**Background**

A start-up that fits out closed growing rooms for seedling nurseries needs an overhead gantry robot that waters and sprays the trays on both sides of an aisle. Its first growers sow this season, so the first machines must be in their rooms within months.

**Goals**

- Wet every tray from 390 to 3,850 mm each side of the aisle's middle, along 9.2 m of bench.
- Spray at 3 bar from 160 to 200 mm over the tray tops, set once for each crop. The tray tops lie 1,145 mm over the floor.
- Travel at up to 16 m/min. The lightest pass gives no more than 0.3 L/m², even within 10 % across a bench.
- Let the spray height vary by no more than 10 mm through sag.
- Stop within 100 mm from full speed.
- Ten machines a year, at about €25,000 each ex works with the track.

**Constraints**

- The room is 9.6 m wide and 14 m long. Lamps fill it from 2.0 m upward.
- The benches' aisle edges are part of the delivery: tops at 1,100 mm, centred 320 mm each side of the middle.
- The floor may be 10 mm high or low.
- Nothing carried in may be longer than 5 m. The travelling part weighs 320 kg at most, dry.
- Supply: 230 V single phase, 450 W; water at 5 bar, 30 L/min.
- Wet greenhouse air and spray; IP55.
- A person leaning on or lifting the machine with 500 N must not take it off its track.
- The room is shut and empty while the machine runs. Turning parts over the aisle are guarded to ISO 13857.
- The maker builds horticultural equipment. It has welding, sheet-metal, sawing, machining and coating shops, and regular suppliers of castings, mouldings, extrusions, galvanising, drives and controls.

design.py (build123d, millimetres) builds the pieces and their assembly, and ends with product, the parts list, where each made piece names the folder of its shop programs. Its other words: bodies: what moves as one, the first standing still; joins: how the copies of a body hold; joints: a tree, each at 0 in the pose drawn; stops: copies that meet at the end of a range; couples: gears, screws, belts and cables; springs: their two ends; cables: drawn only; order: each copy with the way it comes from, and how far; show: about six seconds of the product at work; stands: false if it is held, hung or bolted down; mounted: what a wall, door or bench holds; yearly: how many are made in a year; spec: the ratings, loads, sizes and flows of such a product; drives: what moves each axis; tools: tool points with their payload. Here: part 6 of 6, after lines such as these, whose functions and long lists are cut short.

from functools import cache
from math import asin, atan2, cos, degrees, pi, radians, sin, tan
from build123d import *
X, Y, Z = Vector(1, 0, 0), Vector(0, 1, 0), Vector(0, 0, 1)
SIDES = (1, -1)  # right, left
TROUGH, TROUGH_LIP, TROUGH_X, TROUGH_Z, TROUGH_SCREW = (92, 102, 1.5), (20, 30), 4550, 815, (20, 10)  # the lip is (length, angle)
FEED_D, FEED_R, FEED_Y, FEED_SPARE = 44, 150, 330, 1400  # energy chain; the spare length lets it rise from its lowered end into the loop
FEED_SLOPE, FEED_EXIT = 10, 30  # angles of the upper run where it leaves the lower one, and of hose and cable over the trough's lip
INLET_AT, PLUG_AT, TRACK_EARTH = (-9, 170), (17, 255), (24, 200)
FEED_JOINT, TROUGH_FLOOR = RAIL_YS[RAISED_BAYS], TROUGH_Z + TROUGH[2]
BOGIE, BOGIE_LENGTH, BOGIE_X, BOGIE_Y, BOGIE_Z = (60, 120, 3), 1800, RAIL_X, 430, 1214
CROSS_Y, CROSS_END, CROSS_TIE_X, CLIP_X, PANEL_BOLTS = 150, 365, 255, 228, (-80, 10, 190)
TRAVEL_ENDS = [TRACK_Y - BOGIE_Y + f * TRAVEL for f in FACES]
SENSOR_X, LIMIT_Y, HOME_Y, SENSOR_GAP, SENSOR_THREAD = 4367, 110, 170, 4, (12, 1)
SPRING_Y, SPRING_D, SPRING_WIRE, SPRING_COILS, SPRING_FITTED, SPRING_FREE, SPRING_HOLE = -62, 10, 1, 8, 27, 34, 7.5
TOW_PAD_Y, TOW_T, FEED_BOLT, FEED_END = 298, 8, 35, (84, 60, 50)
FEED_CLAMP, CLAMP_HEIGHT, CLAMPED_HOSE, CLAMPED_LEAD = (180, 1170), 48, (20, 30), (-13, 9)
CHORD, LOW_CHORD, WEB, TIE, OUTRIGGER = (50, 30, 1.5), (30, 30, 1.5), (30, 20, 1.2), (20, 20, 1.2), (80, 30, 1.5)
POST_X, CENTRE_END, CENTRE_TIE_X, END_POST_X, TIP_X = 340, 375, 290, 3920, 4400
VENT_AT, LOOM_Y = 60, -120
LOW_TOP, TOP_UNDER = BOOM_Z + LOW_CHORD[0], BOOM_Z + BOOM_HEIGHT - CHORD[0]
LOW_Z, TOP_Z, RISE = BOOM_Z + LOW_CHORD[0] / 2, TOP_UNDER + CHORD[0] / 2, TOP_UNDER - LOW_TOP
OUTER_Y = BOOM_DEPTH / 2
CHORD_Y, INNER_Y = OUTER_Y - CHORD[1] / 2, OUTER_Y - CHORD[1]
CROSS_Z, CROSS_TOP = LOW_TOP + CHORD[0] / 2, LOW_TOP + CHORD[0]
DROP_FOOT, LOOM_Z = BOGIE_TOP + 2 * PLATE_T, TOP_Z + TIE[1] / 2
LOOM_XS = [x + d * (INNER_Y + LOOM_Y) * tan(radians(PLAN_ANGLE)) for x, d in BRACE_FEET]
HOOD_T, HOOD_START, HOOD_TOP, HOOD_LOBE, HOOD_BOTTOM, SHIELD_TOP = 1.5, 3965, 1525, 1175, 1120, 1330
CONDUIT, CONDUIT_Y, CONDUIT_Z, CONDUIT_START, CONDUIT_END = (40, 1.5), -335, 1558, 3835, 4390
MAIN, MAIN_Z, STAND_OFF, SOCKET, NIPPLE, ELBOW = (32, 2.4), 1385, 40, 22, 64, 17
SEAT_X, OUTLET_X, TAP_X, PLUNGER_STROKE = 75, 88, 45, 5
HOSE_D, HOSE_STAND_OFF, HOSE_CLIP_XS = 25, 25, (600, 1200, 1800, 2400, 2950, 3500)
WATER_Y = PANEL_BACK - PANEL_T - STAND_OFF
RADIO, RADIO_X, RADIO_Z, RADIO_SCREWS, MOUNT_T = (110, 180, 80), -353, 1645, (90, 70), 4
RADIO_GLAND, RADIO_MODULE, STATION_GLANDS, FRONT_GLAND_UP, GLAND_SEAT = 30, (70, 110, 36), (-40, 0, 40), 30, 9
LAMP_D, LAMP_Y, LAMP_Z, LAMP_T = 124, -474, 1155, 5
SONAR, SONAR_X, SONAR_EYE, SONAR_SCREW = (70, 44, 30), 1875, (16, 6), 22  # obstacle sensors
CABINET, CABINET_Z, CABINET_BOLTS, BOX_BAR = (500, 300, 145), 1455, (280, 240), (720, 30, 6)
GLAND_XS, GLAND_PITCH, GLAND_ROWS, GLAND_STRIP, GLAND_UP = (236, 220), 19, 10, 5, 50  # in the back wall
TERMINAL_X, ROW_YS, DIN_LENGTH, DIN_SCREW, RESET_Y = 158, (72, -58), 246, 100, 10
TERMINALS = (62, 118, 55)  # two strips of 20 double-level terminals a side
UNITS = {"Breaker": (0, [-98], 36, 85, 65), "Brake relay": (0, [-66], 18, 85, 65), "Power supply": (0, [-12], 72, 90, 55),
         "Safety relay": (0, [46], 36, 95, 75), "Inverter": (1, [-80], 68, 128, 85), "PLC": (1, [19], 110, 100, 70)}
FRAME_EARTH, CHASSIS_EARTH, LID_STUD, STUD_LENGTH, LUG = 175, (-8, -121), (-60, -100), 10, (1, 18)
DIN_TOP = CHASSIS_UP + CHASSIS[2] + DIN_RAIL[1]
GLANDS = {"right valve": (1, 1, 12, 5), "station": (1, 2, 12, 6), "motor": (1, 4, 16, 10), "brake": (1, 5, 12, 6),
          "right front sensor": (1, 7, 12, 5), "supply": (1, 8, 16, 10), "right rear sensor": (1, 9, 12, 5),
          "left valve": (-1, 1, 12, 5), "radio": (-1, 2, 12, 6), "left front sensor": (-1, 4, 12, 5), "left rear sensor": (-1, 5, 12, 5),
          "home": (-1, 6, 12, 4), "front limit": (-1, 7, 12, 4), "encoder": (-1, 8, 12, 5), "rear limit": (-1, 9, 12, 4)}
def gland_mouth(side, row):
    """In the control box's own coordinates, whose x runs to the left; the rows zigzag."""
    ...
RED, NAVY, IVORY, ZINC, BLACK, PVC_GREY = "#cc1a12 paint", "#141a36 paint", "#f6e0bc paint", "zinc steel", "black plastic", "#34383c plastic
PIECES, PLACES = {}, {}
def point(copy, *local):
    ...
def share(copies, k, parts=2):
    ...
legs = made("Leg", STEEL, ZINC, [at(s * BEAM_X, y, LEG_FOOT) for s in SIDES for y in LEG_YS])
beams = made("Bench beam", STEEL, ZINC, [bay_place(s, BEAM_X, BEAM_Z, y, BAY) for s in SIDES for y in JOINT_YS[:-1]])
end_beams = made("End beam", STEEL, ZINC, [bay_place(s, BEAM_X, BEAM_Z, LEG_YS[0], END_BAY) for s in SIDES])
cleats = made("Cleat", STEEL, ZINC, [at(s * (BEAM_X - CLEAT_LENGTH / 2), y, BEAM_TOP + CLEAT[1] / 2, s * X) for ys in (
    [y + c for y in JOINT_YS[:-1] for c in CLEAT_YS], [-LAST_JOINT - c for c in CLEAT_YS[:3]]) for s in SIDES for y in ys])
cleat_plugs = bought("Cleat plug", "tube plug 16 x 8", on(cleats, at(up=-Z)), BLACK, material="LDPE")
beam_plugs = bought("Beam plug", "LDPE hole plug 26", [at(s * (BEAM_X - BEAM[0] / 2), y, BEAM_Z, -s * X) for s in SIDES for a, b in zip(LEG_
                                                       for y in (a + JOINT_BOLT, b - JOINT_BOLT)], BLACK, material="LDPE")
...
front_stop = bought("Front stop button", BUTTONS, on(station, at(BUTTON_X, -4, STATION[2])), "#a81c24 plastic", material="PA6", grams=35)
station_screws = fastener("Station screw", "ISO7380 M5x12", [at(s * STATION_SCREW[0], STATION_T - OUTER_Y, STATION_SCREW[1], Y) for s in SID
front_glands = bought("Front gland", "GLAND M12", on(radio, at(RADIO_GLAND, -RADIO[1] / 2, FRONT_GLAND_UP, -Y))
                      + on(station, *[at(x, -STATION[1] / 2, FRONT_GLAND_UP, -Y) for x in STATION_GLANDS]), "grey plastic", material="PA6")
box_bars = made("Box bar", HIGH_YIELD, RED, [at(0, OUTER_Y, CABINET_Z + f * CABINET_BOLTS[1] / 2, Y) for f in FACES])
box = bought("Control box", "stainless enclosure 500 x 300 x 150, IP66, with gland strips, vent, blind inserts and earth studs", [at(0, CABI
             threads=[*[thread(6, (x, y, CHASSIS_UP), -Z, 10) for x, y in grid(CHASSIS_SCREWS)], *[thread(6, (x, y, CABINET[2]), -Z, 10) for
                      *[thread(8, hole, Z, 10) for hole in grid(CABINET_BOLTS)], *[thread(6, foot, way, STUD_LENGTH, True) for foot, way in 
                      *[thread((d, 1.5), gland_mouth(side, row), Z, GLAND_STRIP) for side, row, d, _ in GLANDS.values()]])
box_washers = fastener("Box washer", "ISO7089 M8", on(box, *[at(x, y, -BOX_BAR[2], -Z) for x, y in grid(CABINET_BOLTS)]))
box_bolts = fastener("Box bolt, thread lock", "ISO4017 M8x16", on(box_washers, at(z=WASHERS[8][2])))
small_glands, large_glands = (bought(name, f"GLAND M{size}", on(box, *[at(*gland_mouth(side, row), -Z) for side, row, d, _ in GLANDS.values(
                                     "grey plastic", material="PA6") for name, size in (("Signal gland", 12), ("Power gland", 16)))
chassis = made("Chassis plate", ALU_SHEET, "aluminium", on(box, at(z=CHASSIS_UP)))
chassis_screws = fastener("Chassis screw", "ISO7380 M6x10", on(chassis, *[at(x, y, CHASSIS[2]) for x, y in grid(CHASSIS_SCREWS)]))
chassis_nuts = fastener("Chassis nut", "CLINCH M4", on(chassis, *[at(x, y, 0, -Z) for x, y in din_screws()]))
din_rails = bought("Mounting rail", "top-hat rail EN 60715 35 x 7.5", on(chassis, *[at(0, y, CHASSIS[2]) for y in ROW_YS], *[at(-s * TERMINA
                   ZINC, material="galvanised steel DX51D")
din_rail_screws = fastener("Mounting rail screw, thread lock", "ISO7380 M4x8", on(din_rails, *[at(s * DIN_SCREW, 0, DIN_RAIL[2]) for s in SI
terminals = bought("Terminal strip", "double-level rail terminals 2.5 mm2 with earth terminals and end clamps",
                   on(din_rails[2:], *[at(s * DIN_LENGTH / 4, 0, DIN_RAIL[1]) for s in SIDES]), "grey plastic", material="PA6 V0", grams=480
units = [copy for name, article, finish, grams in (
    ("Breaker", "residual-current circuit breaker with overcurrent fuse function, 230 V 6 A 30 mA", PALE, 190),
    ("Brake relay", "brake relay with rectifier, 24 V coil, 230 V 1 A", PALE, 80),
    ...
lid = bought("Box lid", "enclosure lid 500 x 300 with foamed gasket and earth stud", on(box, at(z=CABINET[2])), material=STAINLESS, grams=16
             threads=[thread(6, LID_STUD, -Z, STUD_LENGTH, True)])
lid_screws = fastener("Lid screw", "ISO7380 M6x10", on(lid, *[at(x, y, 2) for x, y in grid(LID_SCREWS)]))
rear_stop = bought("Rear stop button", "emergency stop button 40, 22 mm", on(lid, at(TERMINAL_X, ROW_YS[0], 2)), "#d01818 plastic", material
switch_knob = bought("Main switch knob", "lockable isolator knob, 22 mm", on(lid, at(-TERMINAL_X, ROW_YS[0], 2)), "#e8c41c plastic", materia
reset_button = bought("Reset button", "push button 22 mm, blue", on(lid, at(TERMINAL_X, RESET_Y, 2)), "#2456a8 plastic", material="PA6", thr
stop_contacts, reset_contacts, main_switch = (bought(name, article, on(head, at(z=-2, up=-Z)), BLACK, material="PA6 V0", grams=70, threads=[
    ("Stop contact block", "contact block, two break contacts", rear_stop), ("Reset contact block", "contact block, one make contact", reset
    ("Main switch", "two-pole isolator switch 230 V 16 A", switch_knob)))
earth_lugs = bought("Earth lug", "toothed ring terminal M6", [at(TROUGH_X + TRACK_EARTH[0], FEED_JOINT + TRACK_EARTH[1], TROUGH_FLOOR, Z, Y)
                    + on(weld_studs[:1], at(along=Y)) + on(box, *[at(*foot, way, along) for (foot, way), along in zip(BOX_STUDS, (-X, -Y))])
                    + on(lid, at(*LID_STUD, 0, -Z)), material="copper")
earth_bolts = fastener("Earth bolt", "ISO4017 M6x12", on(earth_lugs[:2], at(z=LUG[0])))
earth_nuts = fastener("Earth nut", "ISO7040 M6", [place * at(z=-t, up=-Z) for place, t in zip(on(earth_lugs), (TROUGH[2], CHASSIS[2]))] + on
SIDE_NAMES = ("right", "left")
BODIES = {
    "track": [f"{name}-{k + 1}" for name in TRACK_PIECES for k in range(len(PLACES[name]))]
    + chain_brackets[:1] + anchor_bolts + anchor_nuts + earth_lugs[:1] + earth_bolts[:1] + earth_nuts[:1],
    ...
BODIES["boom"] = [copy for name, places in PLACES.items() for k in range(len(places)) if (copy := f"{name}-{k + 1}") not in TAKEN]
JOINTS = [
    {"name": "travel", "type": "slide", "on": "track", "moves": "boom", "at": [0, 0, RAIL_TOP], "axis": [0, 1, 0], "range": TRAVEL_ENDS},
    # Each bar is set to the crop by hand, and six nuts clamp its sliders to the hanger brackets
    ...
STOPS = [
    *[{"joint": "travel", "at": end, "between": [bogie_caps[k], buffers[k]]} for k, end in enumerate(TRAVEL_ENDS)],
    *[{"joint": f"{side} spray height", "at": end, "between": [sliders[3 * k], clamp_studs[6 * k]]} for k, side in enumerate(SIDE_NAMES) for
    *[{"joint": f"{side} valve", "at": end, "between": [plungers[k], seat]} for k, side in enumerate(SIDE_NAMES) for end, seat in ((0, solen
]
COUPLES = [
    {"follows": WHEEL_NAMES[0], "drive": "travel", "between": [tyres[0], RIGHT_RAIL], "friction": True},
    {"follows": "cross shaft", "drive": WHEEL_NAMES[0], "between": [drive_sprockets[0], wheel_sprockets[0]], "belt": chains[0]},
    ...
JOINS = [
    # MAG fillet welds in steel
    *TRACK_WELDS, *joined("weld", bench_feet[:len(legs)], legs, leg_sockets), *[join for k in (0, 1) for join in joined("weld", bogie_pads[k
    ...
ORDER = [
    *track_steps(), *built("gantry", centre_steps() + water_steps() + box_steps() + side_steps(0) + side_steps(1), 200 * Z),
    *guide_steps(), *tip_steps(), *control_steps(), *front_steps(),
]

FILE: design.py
# ---------------------------------------------------------------- Hoses and cables


def route(d, finish, *way, radius=None):
    """Straight runs with round corners; a body's name holds for the corners after it."""
    corners, body = [], "boom"
    for item in way:
        if isinstance(item, str):
            body = item
        else:
            corners.append((body, Vector(item)))
    ways = [(b - a).normalized() for (_, a), (_, b) in zip(corners, corners[1:])]
    through = [(*corners[0], ways[0])]
    for (body, corner), before, after in zip(corners[1:], ways, ways[1:]):
        reach = (radius or 3.3 * d) * tan(radians(before.get_angle(after)) / 2)
        through += [(body, corner - before * reach, before), (body, corner + after * reach, after)] if reach > 0.5 else [(body, corner, after)]
    through.append((*corners[-1], ways[-1]))
    return {"d": d, "finish": finish, "through": [[body, [round(v, 2) for v in p], [round(v, 4) for v in w]] for body, p, w in through]}


def gland_at(name):
    return point(box[0], *gland_mouth(*GLANDS[name][:2]))


def from_box(name, *way, finish="black rubber"):
    """From its terminal across the wiring room, and forward through its gland and the rear lattice."""
    side, *_, d = GLANDS[name]
    x, y, z = gland_at(name)
    return route(d, finish, (side * (TERMINAL_X + TERMINALS[0] / 2), y + GLAND_UP, z), (x, y + GLAND_UP, z), (x, INNER_Y - 40, z), *way)


def along_carriage(name, lane, end, *way, **more):
    x = GLANDS[name][0] * (CLIP_X + lane)
    return from_box(name, (x, CROSS_Y + 45, CROSS_TOP + 7), (x, end, CROSS_TOP + 7), *way, **more)


def along_wing(name, lane, clips, *way):
    """Up to the top of the lattice, and outward through so many clips on the plan braces."""
    s, y, first = GLANDS[name][0], LOOM_Y + lane, TOP_Z + CHORD[1] / 2 + 7
    return from_box(name, (s * 200, y, first), (s * (CENTRE_TIE_X + 60), y, first), (s * (LOOM_XS[0] - 60), y, LOOM_Z + 7), (s * (LOOM_XS[clips - 1] + 60), y, LOOM_Z + 7), *way)


def to_tip(name, lane, offset, *way):
    """Along the wing, through the conduit, and back into the hood."""
    s, y, z, loop = GLANDS[name][0], CONDUIT_Y + offset[0], CONDUIT_Z + offset[1], CONDUIT_END + 12 + 3.5 * GLANDS[name][3]
    return along_wing(name, lane, len(LOOM_XS), (s * (CONDUIT_START - 55), y, z + 130), (s * (CONDUIT_START - 55), y, z), (s * loop, y, z), (s * loop, y + 80, z - 60), *way)


def to_sensor(name, lane, offset, *way):
    return to_tip(name, lane, offset, (-SENSOR_X - 12, way[0].Y, SHIELD_TOP + 20), way[0] + 100 * Z, *way)


def to_sonar(name, lane, sensor, *way):
    """Leaves the loom after its third clip, and enters the sensor's outer end; the way is (y, z)."""
    s, (_, y, z) = GLANDS[name][0], point(sensor, 0, 0, SONAR[2] / 2)
    return along_wing(name, lane, 3, *[(s * (SONAR_X + SONAR[0] + 10), *corner) for corner in ((LOOM_Y + lane, LOOM_Z + 7), *way, (y, z))], (s * (SONAR_X + SONAR[0] / 2), y, z))


def into_gland(k, before, depth=GLAND_SEAT):
    return point(front_glands[k], 0, 0, before), point(front_glands[k], 0, 0, -depth)


def terminal(name, across=0, edge=0, copy=0):
    """A clamp on a rail unit's shoulder, or a place along the right or left terminal strip."""
    if name in SIDE_NAMES:
        return Vector(-SIDES[SIDE_NAMES.index(name)] * TERMINAL_X, across, DIN_TOP + TERMINALS[2])
    row, xs, _, height, depth = UNITS[name]
    return Vector(xs[copy] + across, ROW_YS[row] + 0.4 * edge * height, DIN_TOP + 0.7 * depth)


def wires(finishes, start, end, level):
    """The cores of one circuit, side by side."""
    corners = [start, Vector(start.X, start.Y, level), Vector(end.X, end.Y, level), end] if level else [start, end]
    beside = 3.5 * (Z.cross(end - start).normalized() if level else X)
    return [route(3, finish, *[point(box[0], *(corner + beside * (k - (len(finishes) - 1) / 2))) for corner in corners]) for k, finish in enumerate(finishes)]


def earth_wire(k, *way):
    """From a lug; the way is in the control box's coordinates."""
    return route(3, EARTH, *[point(earth_lugs[k], LUG[1] + lead, 0, 3) for lead in (0, 14)], *[point(box[0], *corner) for corner in way])


def to_earth_terminal(across, level):
    return (-TERMINAL_X, across, level), terminal("right", across)


def feed_loop(d, finish, start):
    """From the fixed end along the trough, round the loop, and back on top of the lower run to the lowered end under the tow bar."""
    x, top, bend = Vector(start).X, FEED_LOW + 2 * FEED_R + 4, FEED_Y + (TRAVEL_ENDS[1] + FEED_SPARE + FEED_END[1]) / 2 + FEED_R
    crest, knee, glide, slope = bend - 3 * FEED_R, TOW_END + FEED_R, FEED_LOW + FEED_END[2], tan(radians(FEED_SLOPE))
    upper = [(bend, top), (crest, top), (crest - (top - glide) / slope, glide), (knee + (FEED_HIGH - glide) / slope, glide), (knee, FEED_HIGH), (TOW_END, FEED_HIGH)]
    return route(d, finish, "track", start, (x, bend, FEED_LOW), "boom", *[(x, y, z) for y, z in upper], radius=FEED_R)


def to_tow_bar(seat, top, x):
    """Down through a seat of the feed clamp, and slanting over the trough's lip to the end of the energy chain."""
    riser = point(feed_clamp[0], seat[0], 0, seat[1])
    knee = FEED_HIGH + (x - riser.X) * tan(radians(FEED_EXIT))
    return (riser.X, riser.Y, top), (riser.X, riser.Y, knee), (x, riser.Y, FEED_HIGH), (x, TOW_END, FEED_HIGH)


def through_chain(start, onward):
    """One length that lies in the energy chain and goes on along a route that ends at the tow bar."""
    loop = feed_loop(onward["d"], onward["finish"], start)
    return {**loop, "through": loop["through"] + [[body, p, [-v for v in way]] for body, p, way in onward["through"][-2::-1]]}


FEED_LOW, FEED_HIGH = (point(bracket, 0, 0, FEED_END[2] / 2).Z for bracket in chain_brackets)
HOSE_X, LEAD_X, HOSE_Y, HOSE_Z = TROUGH_X + INLET_AT[0], TROUGH_X + PLUG_AT[0], INNER_Y - HOSE_STAND_OFF, LOW_TOP + 22
TOW_END = FEED_Y + FEED_END[1] / 2
MAINS, PHASES = ("#5a3620 plastic", "#5aa0dc plastic"), ("#5a3620 plastic", BLACK, "grey plastic")
LOW_VOLTS, EARTH = ("#1c3f94 plastic", "white plastic"), "#9ac820 plastic"
HOSES = [
    feed_loop(FEED_D, BLACK, (TROUGH_X, FEED_JOINT + TOW_END, FEED_LOW)),
    through_chain(point(water_inlet[0], 0, 40, FEED_END[2] / 2), route(
        HOSE_D, "black rubber", point(inlet_tail[0], 0, 0, 42), (460, WATER_Y, MAIN_Z), (460, -30, 1315), (460, HOSE_Y, LOW_Z), (HOSE_CLIP_XS[-1] + 60, HOSE_Y, LOW_Z),
        (END_POST_X - 80, HOSE_Y - 20, HOSE_Z), (BOGIE_X - 120, FEED_CLAMP[0] + CLAMPED_HOSE[0], HOSE_Z), *to_tow_bar(CLAMPED_HOSE, HOSE_Z, HOSE_X))),
    *[route(HOSE_D, "black rubber", point(outlet_tails[k], 0, 0, 44), (s * OUTLET_X, WATER_Y, 1525), (s * 180, -320, 1400), (s * 212, -345, 1236), (s * 298, -365, 1134),
            f"{side} spray bar", (s * 385, -362, 1196), point(feed_tees[k], 0, 0, 140), point(feed_tees[k], 0, 0, 60)) for k, (s, side) in enumerate(zip(SIDES, SIDE_NAMES))],
]

CABLES = [
    through_chain(point(supply_plug[0], 0, 20, FEED_END[2] / 2), to_tip("supply", 8, (0, 0), (TIP_X - 25, 0, 1440), *to_tow_bar(CLAMPED_LEAD, 1330, LEAD_X))),
    *[from_box(name, point(stator[0], -180, 90, z), point(stator[0], -62, 90, z), finish="#e06a14 plastic") for name, z in (("motor", 100), ("brake", 60))],
    to_sensor("rear limit", -2, (4, 4), point(sensors[0], 0, 0, 62)),
    to_sensor("encoder", 3, (4, -4), point(encoder[0], 0, -92, -25), point(encoder[0], 0, -19, -25)),
    to_sensor("front limit", 8, (-4, 4), point(sensors[1], 0, 0, 62)),
    to_sensor("home", 13, (-4, -4), point(sensors[2], 0, 0, 62)),
    *[cable for k, (s, side) in enumerate(zip(SIDES, SIDE_NAMES)) for cable in (
        to_sonar(f"{side} front sensor", -14, sonars[2 * k], (60 - INNER_Y, TOP_UNDER - SONAR[1] / 2)),
        to_sonar(f"{side} rear sensor", -8, sonars[2 * k + 1], (LOOM_Y + 20, LOOM_Z + 30), (OUTER_Y + SONAR[2] / 2, LOOM_Z + 30)),
        along_carriage(f"{side} valve", 3, -100, point(solenoids[k], 49, -s * 160, 40), point(solenoids[k], 49, -s * 15, 40)))],
    along_carriage("radio", -8, -260, (8 - CLIP_X, -370, 1460), *into_gland(0, 85, (RADIO[1] - RADIO_MODULE[1]) / 2)),
    along_carriage("station", -8, -260, (CLIP_X - 8, -370, 1450), (CLIP_X - 18, -430, 1490), *into_gland(3, 48), finish="grey plastic"),
    route(5, "grey plastic", *into_gland(1, 38)[::-1], (-100, LAMP_Y, 1560), point(lamp[0], 0, 0, 80), point(lamp[0], 0, 0, 16)),
    route(5, "#5a9a5a plastic", *into_gland(2, 83)[::-1], (TAP_X, -320, 1583), point(pressure_switch[0], 0, -90, 36), point(pressure_switch[0], 0, -15, 36)),
]
WIRES = [
    # The leads to the lid have 300 of slack and are drawn short
    *[core for side, finishes, y in (*[(side, finishes, ROW_YS[0] + y) for side, finishes in zip(SIDE_NAMES, (MAINS, LOW_VOLTS)) for y in (-10, 10)], ("left", LOW_VOLTS, RESET_Y))
      for core in wires(finishes, terminal(side, y), terminal(side, y) + Z * (CABINET[2] - 42 - DIN_TOP - TERMINALS[2]), 0)],
    *wires(MAINS, terminal("right", 38), terminal("Breaker", -9, -1), 96),
    *wires(MAINS, terminal("Breaker", 0, 1), terminal("Power supply", 0, 1), 100),
    *wires(MAINS, terminal("Breaker", 10, 1), terminal("Brake relay", 0, 1), 92),
    *wires(MAINS, terminal("Breaker", -10, 1), terminal("Inverter", -25, 1), 112),
    *wires(PHASES, terminal("Inverter", -20, -1), terminal("right", -60), 112),
    *wires(MAINS, terminal("Brake relay", -4, -1), terminal("right", 20), 102),
    *wires(LOW_VOLTS, terminal("Power supply", -10, -1), terminal("PLC", -38, 1), 92),
    *wires(LOW_VOLTS, terminal("Power supply", 18, -1), terminal("Safety relay", -14, -1), 92),
    *wires(LOW_VOLTS, terminal("Inverter", 12, 1), terminal("Brake relay", 4, -1), 108),
    *wires(LOW_VOLTS, terminal("Safety relay", -7, -1), terminal("Inverter", 22, 1), 114),
    *wires(LOW_VOLTS, terminal("Safety relay", 0, -1), terminal("PLC", 20, 1), 92),
    *wires(LOW_VOLTS, terminal("Safety relay", 14, -1), terminal("left", 40), 100),
    *wires(LOW_VOLTS, terminal("PLC", -46, 1), terminal("Inverter", 30, 1), 100),
    *wires(LOW_VOLTS, terminal("PLC", 48, 1), terminal("left", -22), 100),
    *wires(LOW_VOLTS, terminal("PLC", 40, -1), terminal("left", -80), 102),
    *wires(LOW_VOLTS, terminal("PLC", -40, -1), terminal("right", -23), 122),
    *wires([EARTH], terminal("Inverter", -29, -1), terminal("right", -70), 100),
    route(3, EARTH, "track", point(earth_lugs[0], LUG[1], 0, 3), point(supply_plug[0], 7, -10, 3)),
    earth_wire(1, (CHASSIS_EARTH[0] - LUG[1] - 14, -128, 92), (-120, -128, 92), *to_earth_terminal(-104, 92)),
    route(3, EARTH, point(earth_lugs[2], LUG[1], 0, 3), point(earth_lugs[4], LUG[1], 0, 3)),
    earth_wire(3, (-120, -128, 118), *to_earth_terminal(-86, 118)),
    earth_wire(5, (-28, -60, 130), *to_earth_terminal(-78, 130)),
]

product = {
    "name": "Greenhouse gantry spray robot",
    "yearly": 10,

    "pieces": PIECES,
    "bodies": BODIES,
    "joins": JOINS,
    "joints": JOINTS,
    "stops": STOPS,
    "couples": COUPLES,
    "springs": [{"copy": spring[0], "from": ["encoder arm", list(point(spring[0], 0, 0, 0))], "to": ["boom", list(point(spring[0], 0, 0, SPRING_FITTED))]}],
    # 1.7 N m x 30 at 60 % gives 30 N m on the cross shaft, 480 N at the tyres; 16 m/min is 44 Hz
    "drives": [{"joint": "travel", "by": stator + rotor, "rated": 480, "peak": 720, "speed": 267, "brake": True}],
    # The payload is the water in each spray line and its hose
    "tools": [{"on": bar, "at": list(point(share(nozzle_caps, k)[4], 0, 0, -85)), "payload_kg": 5} for k, bar in enumerate(nozzle_bars)],
    # Supply rails
    #   230 V AC, 6 A: supply plug, 3G1.5 cable in the energy chain, main switch, 30 mA breaker; feeds inverter, brake relay and power supply
    #   24 V DC, 5 A: power supply; feeds PLC, safety relay, sensors, encoder, radio, lamp and valves (2.5 A with all on)
    #   earth: from the supply plug to the track, and by the supply cable to the earth terminals, chassis, box, lid, boom, inverter and motor
    #   the room's socket has a 16 A fuse and a 30 mA breaker of its own, which protect the cable in the energy chain
    # Loads and inputs
    #   motor, 1.3 A (2 A peak): inverter, 2.3 A, by the screened 4G1.5 motor cable
    #   brake, 0.2 A: brake relay, by the brake cable; its coil is fed through the safety relay and the inverter's brake output, so the brake is on at every standstill
    #   encoder: PLC counter input, by the encoder cable
    #   home sensor and two limit sensors: PLC inputs, a three-core cable each
    #   solenoid valves, 0.75 A each: PLC outputs fed through the safety relay, a valve cable each
    #   four obstacle sensors: PLC inputs, a cable each; the two that look the way the boom runs stop it
    #   start button, pressure switch and warning lamp: PLC, by the twelve-core station cable
    #   radio link: PLC, RS-485 and 24 V in the radio cable
    # Stop circuit
    #   break contacts of the front stop button (station cable) and the rear one (lid wires): in series in both channels of the safety relay,
    #   which takes the inverter's torque off, drops the brake, shuts both valves and tells the PLC
    #   reset button on the lid: the safety relay's reset input
    "cables": HOSES + CABLES + WIRES,
    "order": ORDER,
    "show": [
        {"move": {"travel": 3000}, "seconds": 1.6},
        {"move": {"right valve": -PLUNGER_STROKE, "left valve": -PLUNGER_STROKE}, "seconds": 0.4},
        {"move": {"travel": -2400}, "seconds": 2.4},
        {"move": {"right valve": 0, "left valve": 0}, "seconds": 0.4},
        {"move": {"travel": 0}, "seconds": 1.4},
    ],
    "stands": False,
    "mounted": levellers,
    # The mass is a round estimate: half of it travels, and half is track and bench edges
    "spec": {"grams": 500000, "volts": 230, "watts": 450, "ip": 55, "use": "greenhouse, wet",
             "flows": [{"of": "water", "bar": 3, "in": list(point(inlet_tail[0], 0, 0, 36)), "out": list(point(outlet, 0, 0, 38)), "bore": 8,
                        "open": {f"{side} valve": 0}, "shut": {f"{side} valve": -PLUNGER_STROKE}} for side, outlet in zip(SIDE_NAMES, outlet_tails)]},
}
